**Hand-over note: coil winder for small transformer shops**

I visited a maker of small transformers and chokes. They wind on hand-cranked benches and want an automatic benchtop coil winding machine. Other shops have asked for the same, and we plan on 500 a year. To sell at the price they named, it must leave our factory at a cost below EUR 1,100.

**What it winds**
- Enamelled copper wire, 0.05 to 1.0 mm, at a pull of up to 25 N on the thickest.
- Bobbins up to 100 mm between flanges and 100 mm across, up to 1.5 kg when full.
- At least 5,000 rpm on small coils of fine wire. Large coils may run slowly.
- Wire laid in layers, with the guide placed in steps of 0.025 mm or finer.
- Turns counted to a tenth, with a stop on the count. The coil must not work loose when it stops.

**How they work**
- The operator changes bobbins every few minutes, from the free end.
- Coils about 30 mm long are taped by hand at the machine. The tape is 12 to 20 mm wide, on 76 mm cores.
- Width, pitch, turns and speed are keyed in. Start is by button or pedal.

**Where it stands**
- An ordinary bench indoors, with wire ends and enamel dust about.
- Its place is 700 mm wide and 650 mm deep, with everything travelled or swung out and its own connecting cables included. Only the mains cord and the pedal's lead may run beyond.
- Two people carry it, so below 35 kg.
- 220 V, 50 Hz, single phase.

**Safety**
- An emergency stop within reach of the left hand.
- If the mains fail, the spindle must brake by itself.
- Neither returning mains nor a released stop button may restart anything.

## Design

### What the wire and the coil ask for

I design for 30 N of wire pull and a 2 kg coil, a little above the brief. On a coil of 100 mm, 30 N takes 30 × 0.05 = 1.5 N m. Doing that at 5,000 rpm would need 1.5 × 524 = 785 W, but nobody winds large coils that fast. Fine wire needs speed and almost no torque. So there are two duties, fast and light or slow and heavy, and one motor has to cover both within the cost aim.

The guide must follow the spindle. At 6,000 rpm and 1.2 mm a turn it moves 100 × 1.2 = 120 mm/s.

### One box on top of the other

The drive cabinet is 310 mm wide, 300 deep and 250 high, on 25 mm feet. The arbor sticks out on the right. At full traverse the wire guide reaches 636 mm from the left wall. The controls need a case of about 265 × 244 × 109 mm. Beside the cabinet it would make the machine some 900 mm wide. Behind it, with the tape holder swung 153 mm forward, the depth would be 153 + 300 + 244 = 697 mm before any cable. Both exceed the place on the bench, so the controller stands on the cabinet and joins it by three plugged cables.

### Stiff plates in a light shell

A 20 mm steel bedplate of 310 × 300 mm weighs 14.6 kg and would take the machine well past 35 kg. A cast frame needs patterns and machining on many faces. I use a welded shell of 2 mm DC01 and put the accuracy into two 10 mm S235 plates inside it, tied by two 12 mm guide rods. The right plate is bolted to the wall. The left one stands on the floor in slotted holes, which take up what the welded shell is out.

### A 400 W motor with pulleys that change places

A 3,000 rpm motor in line with the spindle cannot reach 5,000 rpm. A toothed belt with 48 teeth on the motor and 24 on the spindle gives 6,000 rpm and 1.27 / 2 = 0.64 N m. Both pulleys have a 19 mm bore, so a fitter can exchange them. The same belt then gives 1,500 rpm and 2.5 N m, which covers the 1.5 N m. This saves a motor of twice the power. The motor's plate stands on four posts that slide 10 mm along the right plate to tension the belt, and their screws are reached from outside.

The spindle is 42CrMo4 on two 6005 bearings with centres 61 mm apart. The middle of the longest coil lies 150 mm beyond the front one, which carries 30 × 211 / 61 = 104 N from the wire. That is little against a dynamic rating of about 10 kN; the 25 mm shaft is there for stiffness. The front bearing is held between circlip and cap, and the rear one floats on a wave spring.

### Stopping on the count and staying stopped

A spring-applied brake of 4 N m sits on the spindle and is lifted by 24 V, so a mains failure brakes the machine. A five-slot disc passes two optical forks set about a quarter period apart. That gives 20 edges a turn, or 0.05 turn.

The bobbin sits between loose cheeks on a 16 mm arbor. Under the nut lies a washer on two flats, so that a braked coil cannot undo the nut.

The drive's mains pass through a contactor that holds itself through the emergency stop. Only Reset pulls it in again.

### Laying the wire

A belt-driven carriage with a 20-tooth 3M pulley moves 60 mm a motor turn, or 0.15 mm a half step, six times too coarse. A ball screw of 5 mm lead, driven 32:20 by a stepper, moves 8 / 400 = 0.02 mm.

Guide rods alongside the arbor would need an outboard bracket just where bobbins come off. Instead the carriage runs inside the cabinet, behind its covers, and pushes a 20 mm bar out through a ball bush. At full travel the wire runs 230 mm beyond the bush. Taken as a plain cantilever, the bar gives 30 × 230³ / (3 × 210,000 × 7,854) = 0.07 mm.

On the bar an aluminium arm carries eyelet, pulley and ceramic nozzle. A wing nut frees it, and it lifts 40 degrees for large coils.

### From spool to guide

The wire passes between two felts on the mast. One spring of 0.12 N/mm presses alone for fine wire. Turning the nut further brings in a second of 9.7 N/mm, for up to about 130 N. If felt on wire has a friction of 0.2, 30 N of pull needs 30 / (2 × 0.2) = 75 N.

The mast carries eight ceramic rollers 510 mm above the bench. The height keeps the wire's slant, straight from the inner roller, to about 30 degrees at the far end of the traverse; half the fall would make it about 50.

The roller axle is a cantilever, weakest in its thread relief. With an M6 stud that would be only 4.6 mm thick, and 60 N on the outermost roller would give about 600 MPa there. A wrong choice of roller must not break the axle above the operator's hands, so the stud is M8, with a 14 mm collar: its relief of 6.2 mm gives 600 × (4.6 / 6.2)³ = 245 MPa, against a yield of about 900 MPa for 42CrMo4 ordered quenched and tempered. On the inner roller, where thick wire belongs, 60 N at 29 mm gives about 75 MPa.

### Tape at the operator's hand

The tape reel sits on an arm clamped to a 20 mm bar at the lower front. It slides along the bar to follow the bobbin and swings forward out of the way. A spring and two plastic washers give the reel a light drag.

### Making 500 a year

- **Shell, covers, panels, brackets:** laser-cut and folded sheet, with clinch nuts where it is too thin to tap. No tooling.
- **Main plates:** laser-cut, then milled at the bearing seats.
- **Spindle, arbor, axles, spacers:** turned, and ground where something fits or slides.
- **Arms, carriage, head cheeks:** milled, mostly from 6061.
- **Controller bezel:** the one injection moulding, in ABS. It needs draft and even walls, so grooves core it from behind.
- **Bought:** motors, drive, brake, ball screw, bearings, belts, toothed pulleys, switches, power supply, vent mesh and ceramic parts.

### Order of assembly

1. Weld and coat the shell, and fit its feet.
2. Build the traverse between its two plates on the bench, and pass it in from the rear.
3. Push the spindle cartridge in from the right.
4. Fit brake, counter and spindle pulley through the front opening.
5. Put in the motor on its plate, then slip the belt over the free pulley ends and tension it.
6. Fit the electrics and the traverse bar, then close the covers.
7. Add guide arm, mast, arbor and tape holder.
8. Set the finished controller on top and plug it in.

### Check against the brief

- **Place on the bench:** met without the guard and the wire spool. 636 mm wide at full traverse; about 550 mm deep with the tape arm forward and the cable loops behind. That leaves the guard 64 mm of width and about 100 mm of depth; whether it keeps within them when opened must still be checked. The spool isn't in the model yet; a spot for it within the 700 × 650 mm has to be laid out.
- **Mass:** about 30 kg by estimate, without the guard; to be weighed with it.
- **Speed:** 6,000 rpm by ratio. With 2 kg on the longest bobbin I estimate that the arbor whirls at 7,900 rpm; to be tested.
- **Bobbin length:** met for room, 110 mm between flanges without spacer rings. The three 28 mm rings fill up the arbor only for certain lengths; others, 100 mm among them, need a ring or cheeks turned to suit.
- **Bobbin diameter:** met. The lifted guide arm stays 65 mm from the axis, and a 100 mm bobbin needs 50.
- **Coil weight:** designed for 2 kg; running to be tested as above.
- **Wire size:** the nozzle's 1.5 mm bore passes 1.0 mm. Tension at both ends of the range is to be tested.
- **Guide step:** met, 0.02 mm.
- **Count:** met, 0.05 turn. Stopping on the count is to be tested, and the control firmware is still to be written.
- **Taping:** met for a bobbin up to 34 mm across, set next to the arbor's collar, with the spacer rings outside it; 12 mm tape then reaches 42 mm along it. With a ring behind the bobbin, or on longer ones, the tape must be drawn at a slant.
- **Emergency stop, mains failure, restart:** the stop button sits at the front left, 54 mm from the cabinet's edge, so the left hand reaches it. The rest is met by the circuit; to be proved on the first machine.
- **Holding the coil:** two clamped faces hold 2 × 0.15 × 2,500 N × 9 mm = 6.8 N m by estimate, against at most 5 from brake or motor; to be tested.
- **Operation:** bobbins come off after one nut at the free end; met. Keys, start button and pedal socket are there, but await the firmware.
- **Supply:** met, 220 V single phase.
- **Dust and wire ends:** the vents are slots of 4 mm at most, which short ends could pass, and on live terminals they could start a fire. So a mesh with 0.5 mm openings is glued behind the vents of cabinet and controller. It is of flame-retardant polyamide, which can't short anything if it comes loose. Ends of thinner wire can still slip through lengthwise, so live terminals within their reach need covers, which the model lacks; to be tested. Whether both stay cool, even with enamel dust caught in the mesh, is to be tested as well.
- **Cost:** not costed. Whether it stays below EUR 1,100 at 500 a year must be worked out from suppliers' prices before release. The small motor with exchangeable pulleys, the sheet-metal shell and the single mould serve it.

One weak spot I don't accept:
- The winding place is open, so a spinning coil can be touched: protection at the coil is missed. Before release it needs a guard over coil and wire guide, within the place on the bench, with a switch that stops both when it is opened; for taping, a held pedal may then turn the spindle slowly. Still to be worked out are how the guard opens, how it lets in the wire from the mast and clears the tape arm, and how its switch joins the stop circuit. The model lacks this guard and its switch.

A weak spot I accept:
- Changing the pulleys takes tools and an opened cover.

One that stays open:
- With the tape arm in its taping position, a 34 mm bobbin beside the reel clears it by only 1.3 mm. For anything larger the arm must be swung forward. The shops must still tell us how large their taped coils are; beyond 34 mm, a taping position further forward has to be worked out.

design.py (build123d, millimetres) builds the pieces and their assembly, and ends with product, the parts list, where each made piece names the folder of its shop programs. Its other words: bodies: what moves as one, the first standing still; joins: how the copies of a body hold; joints: a tree, each at 0 in the pose drawn; stops: copies that meet at the end of a range; couples: gears, screws, belts and cables; springs: their two ends; cables: drawn only; order: each copy with the way it comes from, and how far; show: about six seconds of the product at work; in_place: wound, tied or threaded where it sits; yearly: how many are made in a year; spec: the ratings, loads, sizes and flows of such a product; drives: what moves each axis; tools: tool points with their payload; unit: two parts of one bought reducer or screw; harnesses: wires and cables with their ends, holds and runs, cut to length. Part 1 of 5:

FILE: design.py
"""Benchtop CNC coil winder: drive cabinet, spindle, traverse, wire mast, tape holder and controller."""
from functools import cache
from itertools import pairwise
from math import atan2, cos, degrees, pi, radians, sin, sqrt, tan

from build123d import *


def polar(r, angle, about=(0, 0)):
    return about[0] + r * cos(radians(angle)), about[1] + r * sin(radians(angle))


def circle_of(d, count, start=45, about=(0, 0)):
    return [polar(d / 2, start + k * 360 / count, about) for k in range(count)]


def corners(w, h, about=(0, 0)):
    return [(about[0] + i * w / 2, about[1] + j * h / 2) for j in (-1, 1) for i in (-1, 1)]


# ---- Standard parts
PITCH = {3: 0.5, 4: 0.7, 5: 0.8, 6: 1, 8: 1.25, 10: 1.5}
CLEAR = {3: 3.4, 4: 4.5, 5: 5.5, 6: 6.6, 8: 9}
CAP_HEAD = {3: (5.5, 2.5), 4: (7, 3), 5: (8.5, 4), 6: (10, 5), 8: (13, 6)}  # across, key
PAN_HEAD = {3: (5.6, 2.4), 4: (8, 3.1)}  # across, high
SUNK_HEAD = {4: (8.96, 2.5), 6: (13.44, 4)}  # across, key
NUT, HEX_HEAD = {3: (5.5, 2.4), 4: (7, 3.2), 10: (16, 8.4)}, {5: (8, 3.5)}  # flats, high
THIN_NUT, KNURLED_COLLAR = {6: (10, 3)}, 1.3
WASHER = {4: (4.3, 9, 0.8), 5: (5.3, 10, 1), 6: (6.4, 12, 1.6), 8: (8.4, 16, 1.6)}  # bore, across, thick
LOCK_WASHER = {3: (3.2, 6, 0.4), 4: (4.3, 8, 0.5)}
CLINCH = {3: (4.2, 6.3, 1.5), 4: (5.4, 7.9, 2), 6: (8.75, 11, 4)}  # hole, across, high
B6005, B7001, B6000, B6800 = (25, 47, 12), (12, 28, 8), (10, 26, 8), (10, 19, 5)
KEY = {19: (6, 3.5, 2.8)}  # DIN 6885: wide, deep in shaft, deep in hub
SLIP = 0.04  # taken off a shaft that slides into its bore
LEAD_IN, RELIEF_L = 0.5, 2  # chamfer at a seat's mouth; length of thread reliefs and grinding undercuts

# ---- Cabinet
CAB_W, CAB_D, CAB_H, CAB_T, COVER_T = 310, 300, 250, 2, 1.5
FOOT_H, FOOT_D, FOOT_IN, FOOT_WEB = 25, 34, 21, 8
MID_X, INNER_W = CAB_W / 2, CAB_W - 2 * CAB_T
FLOOR_Z, TOP_Z, KNEE_Z = FOOT_H + CAB_T, FOOT_H + CAB_H, 81
SLOPE = 14.5
BROW_Y = (TOP_Z - KNEE_Z) * tan(radians(SLOPE))
REAR_Y, LIP = CAB_D - COVER_T, 20  # lips for the rear cover
FEET = corners(CAB_W - 2 * FOOT_IN, CAB_D - 2 * FOOT_IN, (MID_X, CAB_D / 2))
FRONT_COVER, FRONT_COVER_UP, FRONT_HOLES = (266, 158), 98.5, corners(249, 142)
FRONT_WINDOW = (232, 126)
STRIP, STRIP_AT, STRIP_HOLES, STRIP_PITCH = (180, 43), (196.5, 51.5), corners(168, 27), 34
STRIP_WINDOW = (158, 28)
KNOB_U, PEDAL_U, *BUTTON_U = [k * STRIP_PITCH for k in range(-2, 3)]
BUTTON, BUTTON_H, BUTTON_STROKE = (24, 18), 7, 2
STOP_AT, STOP_COLLAR, STOP_STROKE = (54, 56), 10, 4
REAR_COVER, REAR_Z = (INNER_W - 1, CAB_H - 6), FOOT_H + CAB_H / 2
LIP_V, LIP_U = 112.5, 135
REAR_HOLES = [(-LIP_U, -LIP_V), (0, -LIP_V), (LIP_U, -LIP_V), (-LIP_U, LIP_V), (LIP_U, LIP_V)]
GLAND_PLATE, GLAND_PLATE_HOLES = (110, 58), [(-45, LIP_V), (45, LIP_V)]  # stays on when the rear cover comes off
GLAND_PLATE_AT = (0, (REAR_COVER[1] - GLAND_PLATE[1]) / 2)
FAN_AT, FAN, FAN_T, FAN_PITCH = (-15, -55), 80, 25, 71.5
MESH_T, REAR_MESH, REAR_MESH_AT = 0.4, (240, 156), (0, -19)  # woven mesh behind the vents, drawn as plain sheet
GLANDS = [(u, 82) for u in (-35, 0, 35)]
DRIVE_AT, DRIVE, DRIVE_PITCH = (23, 165), (34, 150, 100), 164
DRIVE_BLOCK, DRIVE_BLOCKS = (12, 40, 12), circle_of(70, 2, 270, (6, 0))  # terminals for mains and signals
DRIVE_SOCKETS = [(45, 43, "Mini-Fit 2x2"), (63, 83, "JST XH 5")]  # for the motor's phases and sensors: y, z, plug
HEADER = {"Mini-Fit 2x2": (9.8, 9.8, 10), "JST XH 4": (12.5, 5.9, 7), "JST XH 5": (15, 5.9, 7)}  # mouth, and how far it stands out
TERMINAL_AT, TERMINAL_WAY, TERMINAL_ROWS, TERMINAL_BASE, TERMINAL_SCREW = (125, 68), 9.5, 10, 8, 3
TERMINAL_PITCH = 7 * TERMINAL_WAY
EARTH_AT, LUG_T, LUGS = (60, 80), 0.8, (2, 2, 1)  # so many ring lugs lie between the nuts of each earth stud
STOP_TABS, BUTTON_TABS, POT_TABS, SOCKET_CUPS = (10, 9, 42), (8, 6, 31), (5, 9, 4), 12  # their pitches, and how deep they end
CONTACTOR_AT, CONTACTOR, CONTACTOR_BASE, CONTACTOR_HOLES = (68, 175), (45, 58, 57), 4, corners(35, 48)[::3]  # on studs welded to the left wall
CONTACTOR_WAY, CONTACTOR_ENTRY, CONTACTOR_BLOCK = 8.5, 36, 36  # its terminals: pitch, from the wall, from upper to lower row

# ---- Mechanism plates
PLATE_T, PLATE_TOP, PLATE_REAR = 10, 235, 272
LEFT_X, RIGHT_X = 75, CAB_W - CAB_T - PLATE_T  # their left faces
LEFT_IN, RIGHT_OUT = LEFT_X + PLATE_T, RIGHT_X + PLATE_T
LEFT_FRONT, RIGHT_FRONT, END_HOLE = 90, 28, 20
LEFT_FEET, LEFT_SLOT = [(LEFT_X + PLATE_T / 2, y) for y in (110, 250)], (CLEAR[6] + 3, CLEAR[6] + 0.9)  # slots take up what the welded shell is out
WALL_HOLES = [(140, 38), (210, 38), (55, 145), (148, 224)]

# ---- Spindle; places on its axis are x
SPINDLE = (95, 90)
SPINDLE_TURN = 163  # where the set screws point
NOSE_D, NOSE_X, NOSE_END, NOSE_SCREWS = 28, 359, 437, (390, 405)
ARBOR_D, ARBOR_DEPTH, ARBOR_COLLAR, ARBOR_FLAT = 16, 60, (20, 4), 7.5
ARBOR_RINGS, ARBOR_RING_L, CHEEK, CHEEK_SPIGOT = 3, 28, (30, 5), 14  # cheeks are turned to suit the bobbin; without rings it is 110 between its flanges
BOBBIN_L, BOBBIN_D, BOBBIN_BORE, BOBBIN_T, WINDING_D = 30, 34, 20, 2, 30
ARBOR_X, STACK_X, STACK_L = NOSE_END - ARBOR_DEPTH, NOSE_END + ARBOR_COLLAR[1], ARBOR_RINGS * ARBOR_RING_L + 2 * CHEEK[1] + BOBBIN_L
BOBBIN_X = STACK_X + ARBOR_RING_L + CHEEK[1]
ARBOR_THREAD, ARBOR_FLATS, ARBOR_WASHER_T = 10, 8, 3  # a washer on two flats keeps a braked coil from undoing the nut, which takes 5 N m
ARBOR_GROUND, ARBOR_BODY, ARBOR_END = ARBOR_D - 0.02, STACK_L - 3, STACK_X + STACK_L + 13
ARBOR_L, ARBOR_STUD = ARBOR_END - ARBOR_X, ARBOR_END - STACK_X - ARBOR_BODY - RELIEF_L
NOSE_FLAT = (4, 34)  # on the arbor: from its end, long
HOUSING_X, HOUSING_D, FLANGE_D, FLANGE_T = 284, 68, 96, 12
FLANGE_HOLES, CAP_HOLES, CAP_T, SHOULDER_D = circle_of(82, 4), circle_of(56.5, 4, 0), 5, 30
REAR_BEARING_X, FRONT_BEARING_X = HOUSING_X + 2, NOSE_X - B6005[2]
TAIL_D, TAIL_X, THREAD_X, THREAD_PITCH, THREAD_RELIEF, GUK25 = 19, 198, 274, 1.5, 3, (38, 10.5)
JOURNAL_X, NECK_X = REAR_BEARING_X + 0.5, (REAR_BEARING_X + B6005[2] + 2, FRONT_BEARING_X - 2)
CLIP_T, CLIP_GROOVE, PRELOAD = 1.75, (49.5, 1.85), (40, 46.5, 3)  # DIN 472 47 and the room of a wave spring
CLIP_X = (FRONT_BEARING_X - CLIP_T, REAR_BEARING_X + B6005[2] + PRELOAD[2])
BRAKE_D, BRAKE_L, BRAKE_HUB, BRAKE_HOLES = 84, 25, (32, 28), circle_of(76, 3, 270)  # its hub lies against the spindle's shoulder
BRAKE_DISC, BRAKE_DISC_Z, BRAKE_GAP = (64, 5), 3, 0.2  # the gap is set by the brake's maker
BRAKE_PLATE_T, BRAKE_PLATE_BORE, BRAKE_PILOT = HOUSING_X - THREAD_X, GUK25[0] + 4, 1.5
DISC_D, DISC_T, DISC_SLOTS, DISC_HOLES, DISC_HUB = 64, 1, 5, circle_of(28, 3, 60), (38, 12)
DISC_HUB_X = THREAD_X - BRAKE_HUB[1] - DISC_HUB[1]  # between brake and pulley, so that the belt slips over the spindle's free end
TAIL_FLAT = (9, DISC_HUB_X + 2 - TAIL_X, 8)  # flat for the hub's set screw: from the axis, from the end, long
FORK, FORK_PITCH, FORK_HOLE = (25.4, 22, 7), 19, 4  # slotted optical sensor
COUNTER_X, COUNTER_Z = DISC_HUB_X - DISC_T / 2, SPINDLE[1] - 44
COUNTER_W, COUNTER_FOOT, COUNTER_FEET = 26, 32, [(u, -25) for u in (-7, 7)]

# ---- Spindle drive
MOTOR, MOTOR_X, MOTOR_FRAME, MOTOR_L, MOTOR_EAR = (SPINDLE[0] + 121, SPINDLE[1]), 190, 80, 100, 10
MOTOR_HOLES, MOTOR_SPIGOT, MOTOR_SHAFT = circle_of(90, 4), 70, (TAIL_D, 40)  # servo 80 face
MOTOR_PLATE, MOTOR_PLATE_AT, MOTOR_PLATE_T = (112, 118), (-6, 0), 6  # stands on four posts from the right plate
MOTOR_POSTS, MOTOR_POST_D, MOTOR_POST_TAP = corners(88, 96, MOTOR_PLATE_AT), 20, 24
MOTOR_POST_L = RIGHT_X - MOTOR_X - MOTOR_PLATE_T
MOTOR_SLOTS, BELT_TAKE_UP = [(MOTOR[0] + u, MOTOR[1] + v) for u, v in MOTOR_POSTS], 10  # the belt is tensioned in these, and locked from outside
BELT_X, KEY_L = MOTOR_X + 9, 16
SPINDLE_KEYS, MOTOR_KEY = (BELT_X + 11, THREAD_X - BRAKE_HUB[1] / 2), BELT_X + 11
HTD = {5: (1.14, 2.1, 15, 1.5, 10, 1.7), 3: (0.76, 1.2, 9, 1, 8, 1.2)}  # under pitch circle, groove, belt width, flange, hub, belt back
SPINDLE_PULLEY, MOTOR_PULLEY = (5, 24, TAIL_D, 32), (5, 48, TAIL_D, 36)  # pitch, teeth, bore, hub; they change places for thick wire

# ---- Traverse
TRAVERSE_Z, TRAVEL, LEAD = 195, (-5, 130), 5
BAR, SCREW, RODS = (218, TRAVERSE_Z), (170, TRAVERSE_Z), [(y, TRAVERSE_Z) for y in (125, 259)]
BAR_D, BAR_NECK, BAR_SEAT, ROD_D, ROD_SEAT, SCREW_D = 20, 16, 20, 12, 3, 16
BAR_FLAT = (9, 5, 10)  # takes the guide arm's torque, under a set screw: from the axis, from the end, long
CARRIAGE_X, CARRIAGE_T, CARRIAGE_H, CARRIAGE_EDGE = 114, 30, 50, 17
BUFFER_D, BUFFER_BORE, BUFFER_L = 25, ROD_D - 0.3, CARRIAGE_X + TRAVEL[0] - LEFT_IN
LM12, LM20, LM20_FLANGE, LM20_HOLES = (21, 30), (32, 42), (54, 8), circle_of(43, 4)
NUT_BODY, NUT_SEAT, NUT_FLANGE = (28, 32), 28.1, (48, 10, 40)  # ball nut 16
NUT_HOLES = [polar(19, side + a) for side in (0, 180) for a in (-45, 0, 45)]
NIPPLE_TURN, NIPPLE_BEND, NIPPLE_STEM = 202.5, 45, 6  # the angled grease nipple points under the front rod, at the front window
SUPPORT_D, SUPPORT_FLANGE, SUPPORT_T, SUPPORT_COVER_T, SUPPORT_HOLES = 38, 62, 8, 3, circle_of(50, 4)
SCREW_X, SCREW_END_D, SCREW_SPACER_L = 43, 10, 4
SUPPORT_SHIM, GUK12 = (22, 28, 0.5), (21, 7.6)  # the shim is picked so that the cover clamps the outer rings
STEPPER, STEPPER_FRAME, STEPPER_L, STEPPER_EAR = (SCREW[0] - 30, TRAVERSE_Z - 75), 57, 56, 5
STEPPER_HOLES, STEPPER_SPIGOT, STEPPER_SHAFT = corners(47.14, 47.14), 38.1, (8, 21)  # NEMA 23 face
STEPPER_PLATE_T, STEPPER_SLOTS, STEPPER_SOCKET = 4, corners(78, 40), STEPPER_L - 7
SCREW_PULLEY, STEPPER_PULLEY, STEP_BELT_X, SHAFT_FLAT = (3, 20, SCREW_END_D, 22), (3, 32, STEPPER_SHAFT[0], 20), 50, 0.5
STEP_SPAN = (STEPPER[0] - SCREW[0], STEPPER[1] - SCREW[1])
STEP_SLANT = degrees(atan2(*STEP_SPAN[::-1]))
FLAG_T, FLAG_Y, FLAG_W, FLAG_REACH, FLAG_HOLES = 1.5, 208, 12, 23, (8, 22)
HOME_AT, FLAG_WINDOW = (FLAG_Y + 18, TRAVERSE_Z + CARRIAGE_H / 2 + FLAG_T / 2), (FLAG_W + 6, 10)

# ---- Wire guide
GUIDE_X, GUIDE_T, GUIDE_W, GUIDE_DIP = 394, 16, 20, 50
GUIDE_LIFT, GUIDE_STOP, GUIDE_NOTCH, NECK_L = 40, 4, 4.2, GUIDE_T + 6  # the head of a screw under the bar ends its swing
GUIDE_STOP_R, GUIDE_STOP_SEAT = CAP_HEAD[GUIDE_STOP][0] / 2, BAR_NECK / 2 - 1
GUIDE_STOP_X = GUIDE_X + GUIDE_T - GUIDE_NOTCH + 0.2 + GUIDE_STOP_R
BAR_X = CARRIAGE_X + CARRIAGE_T - BAR_SEAT
NECK_FLAT = GUIDE_STOP_X - GUIDE_STOP_R - 0.5 - BAR_X  # from here to the bar's end
PULLEY_AT, NOZZLE_AT, GUIDE_TIP, GUIDE_PINCH = 84.5, 114, 13, -20  # along the arm from the bar
GUIDE_TAIL, GUIDE_SLIT = GUIDE_PINCH - 7, 1.5
NOTCH_FLANKS = [[polar(r, 90 - GUIDE_DIP + lift, polar(GUIDE_STOP_R, side - GUIDE_DIP + lift)) for r in (0, 24)] for lift, side in ((0, 0), (GUIDE_LIFT, 180))]
HOLDER_Z, HOLDER_T, HOLDER_SCREW = GUIDE_T + 17, 19, 13  # pulley and nozzle stand off, so that a slanting wire clears the arm
GUIDE_ROD_D, GUIDE_ROD_L, GUIDE_ROD_TAP, ROD_FLAT_L = 10, HOLDER_Z + HOLDER_T, 15, 7
GUIDE_ROLLER = (10, 50)
IDLER_SCREW, IDLER_BORE, IDLER_PLAY = 6, 6.3, 0.5  # guide and tape rollers run on screws, which thin nuts lock
WIRE_Z, WIRE_OFFSET, NOZZLE = HOLDER_Z + 5.5, 12, (4, 1.5, 28)  # nozzle and pulley
NOZZLE_HOLE, SHEAVE, SHEAVE_ROOT, SHEAVE_R = NOZZLE[0] + 0.1, (29, 8), 2 * WIRE_OFFSET - 1, 0.5
SHEAVE_BORE, SHEAVE_LIP = 17, B6800[1] - 0.6  # its bearing snaps in behind the lip
WIRE_WRAP = 30  # an eyelet in the pulley's plane leads the wire onto it
EYE_AT = PULLEY_AT - WIRE_OFFSET / sin(radians(WIRE_WRAP))
EYE_H, EYE_W, EYE_T, EYE_BACK, EYE_HOLE = WIRE_Z - GUIDE_T, 12, 2, 11, 6.1  # eyelet bracket; its upright stands back from its screw

# ---- Mast
MAST_Y, MAST_W, MAST_T, MAST_FOOT, MAST_TOP = 252, 30, 10, 150, 519
MAST_BOLTS = (160, 222)
AXLE_Z, AXLE_D, AXLE_COLLAR, HEAD_TILT = 510.5, 8, 18.5, 5
AXLE_STUD, AXLE_FLATS = 9.5, (12, 3, 8)  # spanner flats: across, from the shoulder, long
ROLLERS, ROLLER_D, ROLLER_W, ROLLER_PITCH = 8, 23, 9.4, 9.6
ROLLER_ROOT, ROLLER_RACE = 16, 9.5  # each has its own ball bearings, whose inner races stand against each other
HEAD_CHEEK_T, HEAD_GAP, HEAD_FRONT, HEAD_REAR, HEAD_TOP, HEAD_UNDER = 6, ROLLERS * ROLLER_PITCH, -27, 13, 10, -14
HEAD_X = CAB_W + MAST_T + AXLE_COLLAR
HEAD_SIDES = [HEAD_X + HEAD_CHEEK_T / 2 + k * (HEAD_GAP + HEAD_CHEEK_T) for k in (0, 1)]
TIE_Y, TIE_T, TIE_EAR = 6, 2, 9
TIE_FRONT, TIE_RAIL, TIE_REAR = -4, 4, 12  # its rail passes between the rising and the falling wire
HANGER, HANGER_Z, HANGER_TOP, EYELETS = (15, 127, 3), -7, 6, (59.5, 113)
TENSION_Z, TENSION_D, TENSION_DISC_T, FELT_T = 310, 28, 1.5, 3
TENSION_SLEEVE, TENSION_BORE = (5, 8, 20), 8.3  # the sleeve carries the discs, and stops the nut
TENSION_SPACER, PADS_T = (5.3, 12, EYE_H - TENSION_DISC_T - FELT_T), 2 * (TENSION_DISC_T + FELT_T)
TENSION_EYES = circle_of(44, 2, 270, (MAST_Y + ROLLER_ROOT / 2, TENSION_Z))  # eyelets below and above hold the wire between the felts
TENSION_L, TENSION_FREE, FINE_FREE = 28, 31, 43  # the light spring lies inside the heavy one, and alone reaches the nut for fine wire
TENSION_SPRING, FINE_SPRING = (17, 2, TENSION_L), (11.8, 0.7, TENSION_L)
TENSION_NUT, TENSION_LOCK = PADS_T + TENSION_L - 5 * KNURLED_COLLAR, (5, 20, 5)

# ---- Tape holder
TAPE_BAR, TAPE_BAR_D, TAPE_BAR_END, TAPE_SPIGOT = (-13.5, 44), 20, 438, 14
BLOCK_T, BLOCK_H, BLOCK_FRONT, BLOCK_REAR, BLOCK_BOLTS = 12, 26, -28.5, 58, (14, 48)
ARM_X, ARM_T, ARM_W, ARM_L, ARM_END, ARM_LEAN, ARM_PINCH = 405, 10, 50, 89, 19, 31.5, -14.5
PINCH_SLEEVE, ARM_SLIT = (5.3, 7, 4), 1
TAPE_ROLLERS, TAPE_ROLLER = [(7, 24.5), (18.5, 5.5), (11, -13)], (12, 63.5)
REEL_X, REEL_D, REEL_T, REEL_GAP, REEL_BOSS, TAPE_CORE = 450, 101, 3, 5, (42, 6), 76
BARREL_D, BARREL_L, BARREL_SPIGOT, BARREL_POCKET = 38, 24, 20, (20, 16)
REEL_KNOB, REEL_HUB_D, REEL_SHAFT_D, DRAG_T = (42, 6), 40, 10, 1
REEL_KNOB_X = ARM_X - BARREL_L - 1 - REEL_KNOB[1]
REEL_HUB_X = ARM_X + ARM_T + DRAG_T
REEL_HUB_L = REEL_X - REEL_BOSS[1] - REEL_HUB_X
REEL_SHAFT_X, REEL_THREAD = ARM_X - BARREL_L + 3, 13
REEL_JOURNAL, REEL_STUD = REEL_X + REEL_T - REEL_SHAFT_X, 42  # the outer thread takes tape up to 25 wide
REEL_PIN_AT, KNOB_HOLE_AT, KNOB_HOLE = polar(25.5, 122), polar(14, 36), 4
DRAG_SPRING = (16, 1.2, 16)

# ---- Controller; places on its front and rear are measured from their middle
CASE_W, CASE_H, CASE_D, CASE_T, CASE_Y, CASE_FOOT = 265, 109, 234, 1, 59, 8
CASE_Z, CASE_IN = TOP_Z + CASE_FOOT, CASE_W / 2 - CASE_T
VENTS, VENT, VENT_PITCH, VENT_Y, VENT_Z = 15, (25, 2.5), 8, 115, (45, 77)
CASE_MESH = (124, 65)
UPPER_Z, UPPER_Y, LOWER_Z, LOWER_Y = 89.5, (9, 195), 11.5, (31.5, 174)  # side screws
BEZEL_RIM, BEZEL_NOSE, BEZEL_SKIRT, BEZEL_POCKET, BEZEL_WINDOW = 4, 10, 15, (258, 102), (247, 92)
BEZEL, BEZEL_STEP, BEZEL_LAP = (CASE_W + 4.4, CASE_H + 4.4), (2 * CASE_IN, CASE_H - 2 * CASE_T), 2  # its rim laps over cover and tray
BEZEL_GROOVE, BEZEL_WEB, BEZEL_ROOT = 1.7, 1.5, 0.6  # groove for their edges, the wall before it, root radius
BEZEL_DRAFT, BEZEL_BEVEL, BEZEL_LAND = 0.5, 26, 0.5
BEZEL_CORING, BEZEL_FLANK, BEZEL_SEAT = 4, 20, 2.2  # groove behind the nose: its depth, the draft of its inner flank, and what it leaves to bear on the membrane
MEMBRANE, MEMBRANE_T, KEY_RISE, KEY_FLANK = (253, 97), 0.01 * IN, 1.1, 45  # each key stands 0.1 over the stem of its switch, and gives under about 4 N
PANEL_Y, BACK_Y = MEMBRANE_T - BEZEL_RIM, CASE_D - 1
UNDER_U, UNDER_Y = (-80, 80), (UPPER_Y[0], BACK_Y - 9)  # screws in the tray
WINDOWS, WINDOW_H, FILTER_T = [(-97.5, 18, 37), (-38, 18, 62), (-38, -9.5, 62)], 17.5, 3
KEY_PITCH, KEY_ROW, SQUARE_KEY, WIDE_KEY = (14, 14.5), -31.5, (11.5, 11.5), (19, 11.5)
SQUARE_KEYS = [(u + i * KEY_PITCH[0], 28 - j * KEY_PITCH[1]) for u, count in ((12, 2), (47, 4)) for i in range(count) for j in range(4)]
SQUARE_KEYS += [(-109.5, -13.5), (-87.5, -13.5), (100.5, KEY_ROW), (100.5 + KEY_PITCH[0], KEY_ROW)]
WIDE_KEYS = [(-97.5 + 2 * k * KEY_PITCH[0], KEY_ROW) for k in range(7)]
LAMP_D, LAMP_U, LAMP_V = 2, (-113, -94, -66, -43.5, -21), (39.5, 35, 30.5)
LAMPS = [(u, v) for u in LAMP_U for v in LAMP_V] + [(u, 4) for u in LAMP_U[2:]]
LIT_KEYS, KEY_LAMP, KEY_DROP, KEY_HOLE = SQUARE_KEYS[:8] + WIDE_KEYS[-1:], (-3.5, 3.5), 2, 8  # a lamp shines through a corner of these, above the switch
KEY_LAMPS = [(u + KEY_LAMP[0], v + KEY_LAMP[1]) for u, v in LIT_KEYS]
KEY_SWITCHES = [(u, v - KEY_DROP * ((u, v) in LIT_KEYS)) for u, v in SQUARE_KEYS + WIDE_KEYS]
ROCKER_AT, ROCKER_FRAME, ROCKER_CUT = (111, 2.5), (15, 31), (12, 28)
BOARD_T, KEYBOARD, KEYBOARD_POST, BOARD_POST = 1.6, (244, 90), 12, 8  # boards
KEYBOARD_HOLES = [(-116, -38), (-116, 0), (-78, 40), (0, 38), (0, -22), (36.5, 6), (86, -38), (116, 38)]
BOARDS = {"Processor board": ((-58, 72), (130, 85)), "Supply board": ((-78, 165), (90, 80)), "Driver board": ((57, 82), (84, 105))}
BOARD_HOLE_IN = 5
SINK_AT, SINK, SINK_PITCH, SINK_BASE, SINK_FINS = (101, 117), (22, 58, 50), 44, 6, 8  # its fins stand upright
SUPPLY_AT, SUPPLY, SUPPLY_HOLES = (70, 182), (103, 62, 40), corners(76, 44)
SUPPLY_STEP, SUPPLY_BLOCK = 14, (10, 28, 22)  # a terminal block stands on a step at each end
CASE_FEET, CASE_EARTH = corners(220, 192, (0, 121)), (-112, -20)
PANEL_EARTH, PANEL_SILL, SILL_Z = (112, 24.5), 35.5, (CASE_H - BEZEL_POCKET[1]) / 2  # the front panel's own earth stud stands on its sill
INLET_AT, INLET_CUT, INLET_PITCH, INLET_T = (-85, 18), (27.5, 31.5), 36, 3
SOCKETS = [(u, 25) for u, _ in GLANDS]  # drive mains, motor and brake, signals
PORT_AT, PORT_CUT, PORT_FLANGE, PORT_PITCH, PORT_CUPS = (-35, -6.5), (20.5, 11.4), (30.8, 12.5, 0.9), 25, 9  # D-sub 9, IEC 60807-3
PORT_PINS = [(2.77 * ((count - 1) / 2 - k), v) for count, v in ((5, 1.42), (4, -1.42)) for k in range(count)]  # a socket's pin 1 lies at the upper right
POSTS, POST, POST_T, POST_FEET = [(10, 160), (119, 70)], (16, 24, 90), 1.5, circle_of(12, 2, 90, (-10, 0))  # they carry looms past supply and heat sink
POST_TIES, TIE_SLOT, TIE_BRIDGE = (57, 81), (6, 2), 7
PLUG_L, INLET_PINS, INLET_DEPTH, ROCKER_TABS = 38, [(-7, 3), (0, 7), (7, 3)], 27, (6, 12, 26)
BRIDGE_V, BRIDGE, BRIDGE_LEGS, BRIDGE_ROWS, BRIDGE_PINS = -12, (29.3, 15.7, 4.5), 3.5, (8.5, 4.5), 25  # HZIP25 on the heat sink
BRIDGE_HOLES = circle_of(24, 2, 0, (0, BRIDGE_LEGS + 9.5))
BRIDGE_FEET = [(-BRIDGE_ROWS[k % 2], (BRIDGE_PINS - 1) / 2 - k) for k in range(BRIDGE_PINS)]

# ---- Nets of the boards' connectors, from pin 1 on
KEY_LINES = [f"ROW{k}" for k in range(5)], [f"COL{k}" for k in range(7)]
KEYBOARD_BUS = ["+5V", "+5V", "GND", "GND", "LOAD", "SCK", "MOSI", "GND", *KEY_LINES[0], *KEY_LINES[1]]
DRIVER_BUS = ["GND", "STEP", "DIR", "ENABLE", "BRAKE", "GO", "BACK", "PWM", "HOLD", "ESTOP"]
SENSOR_RAIL = "+24V_AUX"  # behind a fuse of its own
INPUTS = [SENSOR_RAIL, "GND", "COUNT_A", "COUNT_B", "HOME", "ESTOP", "RESET", "START", "STOP", "PEDAL"]
OUTPUTS = ["A1", "A2", "B1", "B2", "VM", "COIL", "+24V", "GND"]
DRIVE_SIGNALS = ["RUN", "REV", "SPEED", "GND"]
FEED, LOGIC_POWER, MOTOR_POWER = ["+24V_IN", "GND"], ["+5V", "GND", "GND", SENSOR_RAIL], ["+24V", "GND", "GND"]
SERIAL = {"D1": 5, "D0": 9, "GND": 1}  # RS-485, with its Modbus pins on the D-sub
KEYBOARD_PLUG = (-50, -24.5)


# ---- Places
def seat(origin, normal, x_dir=None):
    return Plane(origin=origin, z_dir=normal, x_dir=x_dir or ((0, 1, 0) if normal[0] else (1, 0, 0))).location


def rightward(x, at, turn=0):
    return seat((x, *at), (1, 0, 0)) * Rot(Z=turn)


def leftward(x, at, turn=0):
    return rightward(x, at, turn) * Rot(X=180)


def forward(y, at):
    return seat((at[0], y, at[1]), (0, -1, 0))


def up(z, at=(0, 0)):
    return Location((*at, z))


def down(z, at=(0, 0)):
    return seat((*at, z), (0, 0, -1))


def radial(r, z):
    return seat((r, 0, z), (1, 0, 0))


ON_SLOPE = Location((MID_X, *polar(FRONT_COVER_UP, 90 - SLOPE, (0, KNEE_Z))), (90 - SLOPE, 0, 0))
ON_STRIP, ON_STOP, ON_REAR = forward(-CAB_T, STRIP_AT), forward(0, STOP_AT), forward(CAB_D, (MID_X, REAR_Z))
ON_COUNTER, ON_CONTACTOR = up(FLOOR_Z, (COUNTER_X, SPINDLE[0])), rightward(CAB_T, CONTACTOR_AT)
ON_GUIDE = rightward(GUIDE_X, BAR, 180 + GUIDE_DIP)
ON_BAR = rightward(BAR_X, BAR, 90)
ON_EYES = [ON_GUIDE * up(GUIDE_T, (EYE_AT, 0)) * Rot(Z=WIRE_WRAP),
           *[rightward(CAB_W + MAST_T, p, turn) for p, turn in zip(TENSION_EYES, (90, 270))]]
ON_HEAD = Location((0, MAST_Y, AXLE_Z), (HEAD_TILT, 0, 0))
ON_ARM = rightward(ARM_X, TAPE_BAR, -ARM_LEAN)
REEL = polar(ARM_L, 90 - ARM_LEAN, TAPE_BAR)
IDLERS = {"Guide roller": [ON_GUIDE * up(GUIDE_ROD_L, (u, 0)) for u in (PULLEY_AT, NOZZLE_AT)], "Tape roller": [ON_ARM * up(ARM_T, p) for p in TAPE_ROLLERS]}
ON_CASE = Location((MID_X, CASE_Y, CASE_Z))
ON_PANEL, ON_BACK = (ON_CASE * forward(y, (0, CASE_H / 2)) for y in (PANEL_Y, BACK_Y))
COUNTER_BOLTS = [(COUNTER_X + u, SPINDLE[0] + v) for u, v in COUNTER_FEET]
DRIVE_BOLTS, TERMINAL_BOLTS = circle_of(DRIVE_PITCH, 2, 90, DRIVE_AT), circle_of(TERMINAL_PITCH, 2, 0, TERMINAL_AT)
BOARD_POSTS = [p for at, (w, d) in BOARDS.values() for p in corners(w - 2 * BOARD_HOLE_IN, d - 2 * BOARD_HOLE_IN, at)]
SINK_BOLTS = circle_of(SINK_PITCH, 2, 90, (SINK_AT[0] + SINK_BASE / 2, SINK_AT[1]))
SUPPLY_BOLTS = [(SUPPLY_AT[0] + u, SUPPLY_AT[1] + v) for u, v in SUPPLY_HOLES]
INLET_HOLES, PORT_HOLES = circle_of(INLET_PITCH, 2, 0, INLET_AT), circle_of(PORT_PITCH, 2, 0, PORT_AT)
ON_PORT, POST_BOLTS = ON_BACK * up(CASE_T, PORT_AT) * Rot(Y=180), [(x + u, y + v) for x, y in POSTS for u, v in POST_FEET]
EARTH_LUGS = up(FLOOR_Z + NUT[4][1], EARTH_AT), ON_BACK * up(CASE_T + NUT[4][1], CASE_EARTH), ON_CASE * up(SILL_Z + CASE_T + NUT[4][1], PANEL_EARTH)
RIGHT, LEFT, REAR, FRONT, ABOVE, BELOW = [1, 0, 0], [-1, 0, 0], [0, 1, 0], [0, -1, 0], [0, 0, 1], [0, 0, -1]


def in_case(u, y, z):
    return MID_X + u, CASE_Y + y, CASE_Z + z


# Mounts for cable ties: what each sticks to, where, the way it faces, and the way of its bundle
TIE_MOUNT, CEILING_Z, JACKET_PAST = (15, 4), TOP_Z - CAB_T, 18
TIES = {
    **{name: ("Cabinet hood", (MID_X + u, 205, CEILING_Z), BELOW, FRONT) for name, (u, _) in zip(("drive roof", "stepper roof", "signal roof"), GLANDS)},
    "turn roof": ("Cabinet hood", (172.5, 215, CEILING_Z), BELOW, REAR),
    "rear roof": ("Cabinet hood", (132, 258, CEILING_Z), BELOW, LEFT),
    "fan roof": ("Cabinet hood", (58, 185, CEILING_Z), BELOW, REAR),
    "home roof": ("Cabinet hood", (80, 225, CEILING_Z), BELOW, LEFT),
    "right roof": ("Cabinet hood", (235, 90, CEILING_Z), BELOW, RIGHT),
    "mains roof": ("Cabinet hood", (60, 128, CEILING_Z), BELOW, [-1, -1, 0]),
    "mains upper": ("Left wall", (CAB_T, 106, 205), RIGHT, BELOW),
    "mains lower": ("Left wall", (CAB_T, 72, 98), RIGHT, BELOW),
    "speed wall": ("Left wall", (CAB_T, 215, 200), RIGHT, BELOW),
    "right upper": ("Right wall", (RIGHT_OUT, 62, 210), LEFT, BELOW),
    "right lower": ("Right plate", (RIGHT_X, 40, 110), LEFT, BELOW),
    "plate upper": ("Left plate", (LEFT_IN, 98, 215), RIGHT, BELOW),
    "plate middle": ("Left plate", (LEFT_IN, 98, 160), RIGHT, BELOW),
    "plate lower": ("Left plate", (LEFT_IN, 98, 80), RIGHT, BELOW),
    "plate rear": ("Left plate", (LEFT_X, 262, 215), LEFT, BELOW),
    **{f"front {k}": ("Cabinet floor", (x, 40, FLOOR_Z), ABOVE, LEFT) for k, x in enumerate((265, 185))},
    "front 2": ("Cabinet floor", (118, 22, FLOOR_Z), ABOVE, LEFT),
    "hood": ("Cabinet hood", (88, CAB_T, 68), REAR, ABOVE),
    "brake floor": ("Cabinet floor", (205, 122, FLOOR_Z), ABOVE, LEFT),
    "counter floor": ("Cabinet floor", (155, 118, FLOOR_Z), ABOVE, LEFT),
    "case left": ("Rear panel", in_case(-17.5, BACK_Y - CASE_T, 98), FRONT, RIGHT),
    "case right": ("Rear panel", in_case(85, BACK_Y - CASE_T, 98), FRONT, RIGHT),
    "case side": ("Rear panel", in_case(CASE_IN - CASE_T, 198, 74), LEFT, FRONT),
}


# ---- Features
def turned(*steps, bore=0, start=0):
    """Half section about z: each step is (diameter, length), or (diameter, diameter, length) for a cone."""
    line, z = [(bore / 2, start)], start
    for *d, length in steps:
        line += [(d[0] / 2, z), (d[-1] / 2, z + length)]
        z += length
    with BuildSketch(Plane.XZ) as section:
        Polygon(*dict.fromkeys([*line, (bore / 2, z)]), align=None)
    return section.sketch


def folded(plane, line, t):
    """Section of bent sheet: one face runs along the line, the metal lies to its left, inside radius t."""
    near = [Vector(*p) for p in line]
    ways = [(b - a).normalized() for a, b in zip(near, near[1:])]
    left = [Vector(-w.Y, w.X) for w in ways]
    far = [p + (a + b) * (t / (1 + a.dot(b))) for p, a, b in zip(near, [left[0], *left], [*left, left[-1]])]
    with BuildSketch(plane) as section:
        Polygon(*near, *far[::-1], align=None)
        for p, q, a, b in zip(near[1:], far[1:], ways, ways[1:]):
            for corner, r in zip((p, q), (2 * t, t) if a.cross(b).Z > 0 else (t, 2 * t)):
                fillet(section.vertices().sort_by_distance(corner)[0], r)
    return section.sketch


def rounded(size, r, spots=((0, 0),), z=0):
    with BuildSketch(Plane.XY.offset(z)) as outline:
        with Locations(*spots):
            RectangleRounded(*size, r)
    return outline.sketch


def slots(size, spots, turn=0, plane=Plane.XY):
    with BuildSketch(plane) as outline:
        with Locations(*spots):
            SlotOverall(*size, rotation=turn)
    return outline.sketch


def block(size, z=0, spots=((0, 0),), mode=Mode.ADD):
    with Locations(*[up(z, p) for p in spots]):
        Box(*size, align=(Align.CENTER, Align.CENTER, Align.MIN), mode=mode)


def drill(places, d, depth):
    """Holes that go in against the z of each place."""
    with Locations(*places):
        Cylinder(d / 2, depth, align=(Align.CENTER, Align.CENTER, Align.MAX), mode=Mode.SUBTRACT)


def pierce(spots, d):
    with Locations(*spots):
        Hole(d / 2)


def bored(places, d, depth=None):
    """Seats with a lead-in."""
    with Locations(*places):
        CounterSinkHole(d / 2, d / 2 + LEAD_IN, depth, counter_sink_angle=90)


def relief(d, pitch=None, length=RELIEF_L):
    """The step of a turned piece in which a thread runs out."""
    return round(d - 1.4 * (pitch or PITCH[d]), 1), length


def undercut(d):
    """The step of a turned piece in which the grinding wheel runs out."""
    return d - 0.4, RELIEF_L


def sink(places, d):
    with Locations(*places):
        CounterSinkHole(CLEAR[d] / 2, SUNK_HEAD[d][0] / 2, counter_sink_angle=90)


def break_ends(part, c=0.5):
    ends = part.edges().filter_by(GeomType.CIRCLE).group_by(Axis.Z)
    chamfer(ends[0] + ends[-1], c)


def hexagon(flats, z=0):
    with BuildSketch(Plane.XY.offset(z)) as outline:
        RegularPolygon(flats / 2, 6, major_radius=False)
    return outline.sketch


def flat(r, z, length):
    block((4, 12, length), z, [(r + 2, 0)], Mode.SUBTRACT)


def key_place(d, z):
    return seat((0, d / 2 - KEY[d][1], z), (0, 1, 0), (0, 0, 1))


def key_seat(d, z):
    extrude(slots((KEY_L, KEY[d][0]), [(0, 0)], plane=Plane(key_place(d, z))), d, mode=Mode.SUBTRACT)


def keyway(d, length):
    block((KEY[d][0], d / 2, length), 0, [(0, d / 4 + KEY[d][2])], Mode.SUBTRACT)


def header(place, plug):
    """The shroud on a bought unit that takes this plug."""
    w, h, out = HEADER[plug]
    with Locations(place):
        block((w + 1.6, h + 1.6, out))
        block((w, h, out), 0.5, mode=Mode.SUBTRACT)


def pulley_face(pitch):
    """Length of a toothed pulley over its flanges."""
    return HTD[pitch][2] + 2 + 2 * HTD[pitch][3]


def pulley_radius(pitch, teeth, *_):
    return (pitch * teeth / pi - HTD[pitch][0]) / 2


# ---- Standard parts
@cache
def make_ring(bore, d, length):
    with BuildPart() as ring:
        revolve(turned((d, length), bore=bore))
    return ring.part


@cache
def make_cap_screw(d, length):
    head, key = CAP_HEAD[d]
    with BuildPart() as screw:
        revolve(turned((d - 1, d, 0.5), (d, length - 0.5), (head, 0.9 * d), (head, head - 0.2 * d, 0.1 * d), start=-length))
        extrude(hexagon(key, d), -0.55 * d, mode=Mode.SUBTRACT)
    return screw.part


@cache
def make_pan_screw(d, length):
    head, high = PAN_HEAD[d]
    with BuildPart() as screw:
        revolve(turned((d - 0.8, d, 0.4), (d, length - 0.4), (head, high), start=-length))
        fillet(screw.edges().sort_by(Axis.Z)[-1], 0.55 * high)
        for size in ((d, 0.22 * d), (0.22 * d, d)):
            block((*size, high), 0.4 * high, mode=Mode.SUBTRACT)
    return screw.part


@cache
def make_sunk_screw(d, length):
    head, key = SUNK_HEAD[d]
    high = (head - d) / 2
    with BuildPart() as screw:
        revolve(turned((d - 1, d, 0.5), (d, length - high - 0.5), (d, head, high), start=-length))
        extrude(hexagon(key), -0.44 * d, mode=Mode.SUBTRACT)
    return screw.part


@cache
def make_button_screw(d, length):
    head, high = 1.9 * d, 0.55 * d
    with BuildPart() as screw:
        revolve(turned((d - 1, d, 0.5), (d, length - 0.5), (head, 0.15 * high), (head, 0.9 * head, 0.25 * high), (0.9 * head, 0.4 * head, 0.6 * high), start=-length))
        extrude(hexagon(0.6 * d, high), -0.7 * high, mode=Mode.SUBTRACT)
    return screw.part


def make_hex_bolt(d, length, flats, high):
    with BuildPart() as bolt:
        revolve(turned((d - 1, d, 0.5), (d, length - 0.5), start=-length))
        extrude(hexagon(flats), high)
    return bolt.part


@cache
def make_set_screw(d, length):
    with BuildPart() as screw:
        revolve(turned((d - 1, d, 0.5), (d, length - 0.5), start=-length))
        extrude(hexagon(d / 2), -2.3, mode=Mode.SUBTRACT)
    return screw.part


@cache
def make_nut(d, flats, high):
    with BuildPart() as nut:
        extrude(hexagon(flats), high)
        revolve(turned((flats, 1.2 * flats, 0.15 * high), (1.2 * flats, 0.7 * high), (1.2 * flats, flats, 0.15 * high), bore=d), mode=Mode.INTERSECT)
    return nut.part


@cache
def make_lock_nut():
    """M4, with a nylon ring."""
    with BuildPart() as nut:
        add(make_nut(4, *NUT[4]))
        revolve(turned((6.6, 5.6, 1.8), bore=4, start=NUT[4][1]))
    return nut.part


@cache
def make_knurled_nut(d):
    with BuildPart() as nut:
        revolve(turned((2 * d, KNURLED_COLLAR * d), (4 * d, d), bore=d))
    return nut.part


def make_wing_nut(d):
    with BuildPart() as nut:
        revolve(turned((2 * d, 1.6 * d, 1.3 * d), bore=d))
        with BuildSketch(Plane.XZ):
            Polygon((0.7 * d, 0.3 * d), (1.9 * d, 1.2 * d), (2.5 * d, 2.3 * d), (1.7 * d, 2.6 * d), (0.7 * d, 1.2 * d), align=None)
            mirror(about=Plane.YZ)
        extrude(amount=0.2 * d, both=True)
    return nut.part


def make_slotted_nut(bore, d, high):
    """Self-locking, with a nylon ring."""
    with BuildPart() as nut:
        revolve(turned((d, high - 2.5), (d - 3, 2.5), bore=bore))
        with PolarLocations(d / 2, 4):
            block((d / 7, d / 7, high), mode=Mode.SUBTRACT)
    return nut.part


@cache
def make_clinch_nut(d):
    hole, across, high = CLINCH[d]
    with BuildPart() as nut:
        revolve(turned((hole, 0.9), (across, high), bore=d, start=-0.9))
    return nut.part


@cache
def make_stud(d, length):
    with BuildPart() as stud:
        revolve(turned((d, length - 0.5), (d, d - 1, 0.5)))
    return stud.part


def make_inner_ring(bore, d, width):
    return make_ring(bore, bore + 0.32 * (d - bore), width)


@cache
def make_outer_ring(bore, d, width):
    with BuildPart() as ring:
        revolve(turned((d - 0.6, d, 0.3), (d, width - 0.6), (d, d - 0.6, 0.3), bore=bore + 0.32 * (d - bore) + 0.1))
    return ring.part


@cache
def make_key(d):
    with BuildPart() as key:
        extrude(slots((KEY_L, KEY[d][0]), [(0, 0)]), KEY[d][0])
    return key.part


def make_spring(d, wire, length):
    return make_ring(d - 2 * wire, d, length)


def make_pulley(pitch, teeth, bore, hub, mesh):
    """Flanged HTD pulley with an M4 set screw; keyed on the larger bores. mesh: the angle from that screw to a groove."""
    _, groove, _, flange, hub_l, _ = HTD[pitch]
    r, face = pulley_radius(pitch, teeth), pulley_face(pitch)
    with BuildPart() as pulley:
        revolve(turned((2 * r + pitch + 1, flange), (2 * r, face - 2 * flange), (2 * r + pitch + 1, flange), (hub, hub_l), bore=bore))
        with BuildSketch(Plane.XY.offset(flange)):
            with PolarLocations(r, teeth, mesh):
                SlotOverall(2 * groove, 0.62 * pitch)
        extrude(amount=face - 2 * flange, mode=Mode.SUBTRACT)
        drill([radial(hub / 2, face + hub_l / 2)], 4, hub / 2)
        if bore in KEY:
            keyway(bore, face + hub_l)
    return pulley.part


def make_belt(first, second, to):
    """A toothed belt round two pulleys, the second at the given place. One tooth lies at the far side of the first."""
    pitch, far = first[0], Vector(*to)
    under, groove, width, flange, _, back = HTD[pitch]
    way, lean = far.normalized(), (pulley_radius(*first) - pulley_radius(*second)) / far.length
    out = [way * lean + Vector(-way.Y, way.X) * side * sqrt(1 - lean ** 2) for side in (1, -1)]

    def loop(more):
        a, b = pulley_radius(*first) + more, pulley_radius(*second) + more
        with BuildLine() as line:
            RadiusArc(-way * a, out[1] * a, -a)
            Line(out[1] * a, far + out[1] * b)
            ThreePointArc(far + out[1] * b, far + way * b, far + out[0] * b)
            Line(far + out[0] * b, out[0] * a)
            RadiusArc(out[0] * a, -way * a, -a)
        return line.wire()

    outside, cord, land = loop(back), loop(under / 2), loop(0)
    teeth, first_tooth = round(cord.length / pitch), cord.param_at_point(-way * (pulley_radius(*first) + under / 2))
    stations = [(first_tooth + k / teeth) % 1 for k in range(teeth)]
    with BuildPart() as belt:
        with BuildSketch(Plane.XY.offset(flange + 1)):
            add(Face(outside, [land]))
            with Locations(*[Plane(cord @ t, cord % t, (0, 0, 1)) for t in stations]), Locations((0, (groove + under / 2 - back / 2) / 2)):
                SlotOverall(groove + under / 2 + back / 2 - 0.2, 0.56 * pitch, rotation=90)
        extrude(amount=width, dir=(0, 0, 1))
    return belt.part


# ---- Cabinet: the shell's hood, floor and left wall share the origin under its front left corner
def make_hood():
    line = [(REAR_Y, TOP_Z - LIP), (REAR_Y, TOP_Z), (BROW_Y, TOP_Z), (0, KNEE_Z), (0, FOOT_H)]
    with BuildPart() as hood:
        extrude(folded(Plane.YZ.offset(CAB_T), line, CAB_T), INNER_W)
        for place, window, holes in ((ON_SLOPE, FRONT_WINDOW, FRONT_HOLES), (ON_STRIP * up(-CAB_T), STRIP_WINDOW, STRIP_HOLES)):
            with BuildSketch(Plane(place)):
                RectangleRounded(*window, 8)
                with Locations(*holes):
                    Circle(CLINCH[4][0] / 2)
            extrude(amount=-CAB_T, mode=Mode.SUBTRACT)
        drill([ON_STOP], 22.5, CAB_T)  # 22 hole
        drill([ON_REAR * down(COVER_T, p) for p in REAR_HOLES[3:] + GLAND_PLATE_HOLES], CLINCH[4][0], CAB_T)
    return hood.part


def make_floor():
    with BuildPart() as floor:
        extrude(folded(Plane.YZ.offset(CAB_T), [(CAB_T, FOOT_H), (REAR_Y, FOOT_H), (REAR_Y, FOOT_H + LIP)], CAB_T), INNER_W)
        for spots, d in ((FEET, CLINCH[6][0]), (COUNTER_BOLTS + DRIVE_BOLTS + TERMINAL_BOLTS, CLINCH[4][0]), ([EARTH_AT], 4)):
            drill([up(FLOOR_Z, p) for p in spots], d, CAB_T)
        extrude(slots(LEFT_SLOT, LEFT_FEET, plane=Plane.XY.offset(FOOT_H)), CAB_T, mode=Mode.SUBTRACT)
        drill([ON_REAR * down(COVER_T, p) for p in REAR_HOLES[:3]], CLINCH[4][0], CAB_T)
    return floor.part


def wall_outline():
    with BuildSketch() as outline:
        Polygon((0, FOOT_H), (CAB_D, FOOT_H), (CAB_D, TOP_Z), (BROW_Y, TOP_Z), (0, KNEE_Z), align=None)
        fillet([v for v in outline.vertices() if v.X < CAB_D / 2 and v.Y > FLOOR_Z], 2 * CAB_T)
    return outline.sketch


def make_left_wall():
    with BuildPart() as wall:
        extrude(wall_outline(), CAB_T)
    return wall.part


def make_right_wall():
    with BuildPart() as wall:
        extrude(wall_outline(), CAB_T)
        pierce([SPINDLE], FLANGE_D + 2)
        pierce([BAR], LM20[0] + 2)
        pierce([*WALL_HOLES, *[(MAST_Y, z) for z in MAST_BOLTS], (BLOCK_BOLTS[1], TAPE_BAR[1])], CLEAR[6])
        pierce([(BLOCK_BOLTS[0], TAPE_BAR[1])], CLINCH[6][0])
        extrude(slots((CLEAR[8] + BELT_TAKE_UP, CLEAR[8]), MOTOR_SLOTS), CAB_T, mode=Mode.SUBTRACT)
    return wall.part


def make_front_cover():
    with BuildPart() as cover:
        extrude(rounded(FRONT_COVER, 2), COVER_T)
        pierce(FRONT_HOLES, CLEAR[4])
    return cover.part


def make_rear_cover():
    with BuildPart() as cover:
        with BuildSketch():
            RectangleRounded(*REAR_COVER, 2)
            with Locations((0, REAR_COVER[1] / 2)):
                RectangleRounded(GLAND_PLATE[0] + 1, 2 * GLAND_PLATE[1] + 1, 2, mode=Mode.SUBTRACT)
            for v in range(-28, 29, 8):  # fan grille
                with Locations((FAN_AT[0], FAN_AT[1] + v)):
                    SlotOverall(2 * round(sqrt(37 ** 2 - v ** 2)), 4, mode=Mode.SUBTRACT)
            with Locations((0, 35)), GridLocations(12, 0, 20, 1):
                SlotOverall(40, 4, rotation=90, mode=Mode.SUBTRACT)
        extrude(amount=COVER_T)
        pierce(REAR_HOLES + corners(FAN_PITCH, FAN_PITCH, FAN_AT), CLEAR[4])
    return cover.part


def make_rear_mesh():
    with BuildPart() as mesh:
        extrude(rounded(REAR_MESH, 2, [REAR_MESH_AT]), MESH_T)
        pierce(corners(FAN_PITCH, FAN_PITCH, FAN_AT), CLEAR[4])
    return mesh.part


def make_gland_plate():
    with BuildPart() as plate:
        extrude(rounded(GLAND_PLATE, 2, [GLAND_PLATE_AT]), COVER_T)
        pierce(GLAND_PLATE_HOLES, CLEAR[4])
        pierce(GLANDS, 16.4)
    return plate.part


@cache
def make_tie_mount():
    side, high = TIE_MOUNT
    with BuildPart() as mount:
        extrude(rounded((side, side), 1.5), 1.5)
        block((7, 7, high))
        block((3.4, 7, 1.4), 1.5, mode=Mode.SUBTRACT)
    return mount.part


def make_control_strip():
    with BuildPart() as strip:
        extrude(rounded(STRIP, 1.5), CAB_T)
        pierce(STRIP_HOLES, CLEAR[4])
        pierce([(KNOB_U, 0)], 7.4)
        pierce([(PEDAL_U, 0)], 12.2)
        pierce([(u, 0) for u in BUTTON_U], 16.2)  # 16 holes
    return strip.part


@cache
def make_foot():
    with BuildPart() as foot:
        revolve(turned((FOOT_D - 4, FOOT_D, FOOT_H), bore=CLEAR[6]))
        fillet(foot.edges().group_by(Axis.Z)[0].sort_by(SortBy.RADIUS)[-1], 5)
        drill([down(0)], 14, FOOT_H - FOOT_WEB)
    return foot.part


def make_stop_switch():
    with BuildPart() as switch:
        revolve(turned((20, 20), (22, 14), (29, STOP_COLLAR - 2), (29, 26, 2), start=-34))  # 22 device
        drill([up(STOP_COLLAR)], 18.2, STOP_COLLAR + 2)
        block((0.8, 4.8, 8), -STOP_TABS[2], corners(*STOP_TABS[:2]))
    return switch.part

def make_stop_mushroom():
    with BuildPart() as mushroom:
        revolve(turned((18, 11), (30, 40, 2), (40, 7), start=-11))
        fillet(mushroom.edges().sort_by(Axis.Z)[-1], 5)
    return mushroom.part


def button_tabs(poles):
    return corners(BUTTON_TABS[0], BUTTON_TABS[1] * (poles - 1))[:2 * poles]


@cache
def make_button_switch(poles=1):
    with BuildPart() as switch:
        extrude(rounded(BUTTON, 1), BUTTON_H)
        extrude(rounded((BUTTON[0] - 2.4, BUTTON[1] - 2.4), 0.6, z=1), BUTTON_H, mode=Mode.SUBTRACT)
        revolve(turned((15, 12), (16, 12), start=-24))  # 16 device
        block((0.5, 2.8, 7), -BUTTON_TABS[2], button_tabs(poles))
    return switch.part


@cache
def make_button_cap():
    with BuildPart() as cap:
        extrude(rounded((BUTTON[0] - 2.8, BUTTON[1] - 2.8), 1), BUTTON_H)
        fillet(cap.edges().group_by(Axis.Z)[-1], 0.6)
    return cap.part


def make_potentiometer():
    with BuildPart() as pot:
        revolve(turned((17, 9), (7, 6), start=-9))
        drill([up(6)], 6.05, 10)
        block((2, 5, 0.5), -POT_TABS[2], [(k * POT_TABS[0], -POT_TABS[1]) for k in (-1, 0, 1)])
    return pot.part


def make_speed_knob():
    with BuildPart() as knob:
        revolve(turned((19, 3), (19, 14, 2), (14, 13, 9.5)))
        fillet(knob.edges().sort_by(Axis.Z)[-1], 1)
        drill([up(14.5, p) for p in circle_of(14.5, 12, 15)], 2, 9)
        drill([down(0)], 14, 3.8)
        drill([down(0)], 6, 12)
    return knob.part


def contacts(d, poles):
    outer = min(poles, 10)
    return circle_of(d - 7.5, outer, 0) + circle_of(5, poles - outer, 0)


@cache
def make_socket(d, poles, outlet=True):
    """Round panel socket with a coupling thread in front and solder cups behind. An outlet's contacts lie sunk in its insulator."""
    with BuildPart() as socket:
        revolve(turned((d, 8), (d + 3, 2), (d, 6), start=-8))
        drill([up(8)], d - 2.5, 0.5 if outlet else 7)
        with Locations(*[up(9 - SOCKET_CUPS, p) for p in contacts(d, poles)]):
            Cylinder(0.6, 18)
        if outlet:
            drill([up(8, p) for p in contacts(d, poles)], 1.4, 7)
    return socket.part


@cache
def make_plug(d):
    """Cable plug with coupling ring and cable clamp, about its socket's origin."""
    with BuildPart() as plug:
        revolve(turned((d + 3, 9), (d - 1, 15), (d - 1, 12, 4), (12, PLUG_L - 30.5), start=2.5))
        drill([down(0)], d, 8)
        drill([up(PLUG_L)], 7.5, 8)
    return plug.part


def make_fan():
    with BuildPart() as fan:
        extrude(rounded((FAN, FAN), 4), FAN_T)
        pierce([(0, 0)], FAN - 3)
        pierce(corners(FAN_PITCH, FAN_PITCH), CLEAR[4])
        for size in ((FAN - 1, 4, 3), (4, FAN - 1, 3)):
            block(size)
        revolve(turned((32, 3), (8, 15)))
    return fan.part
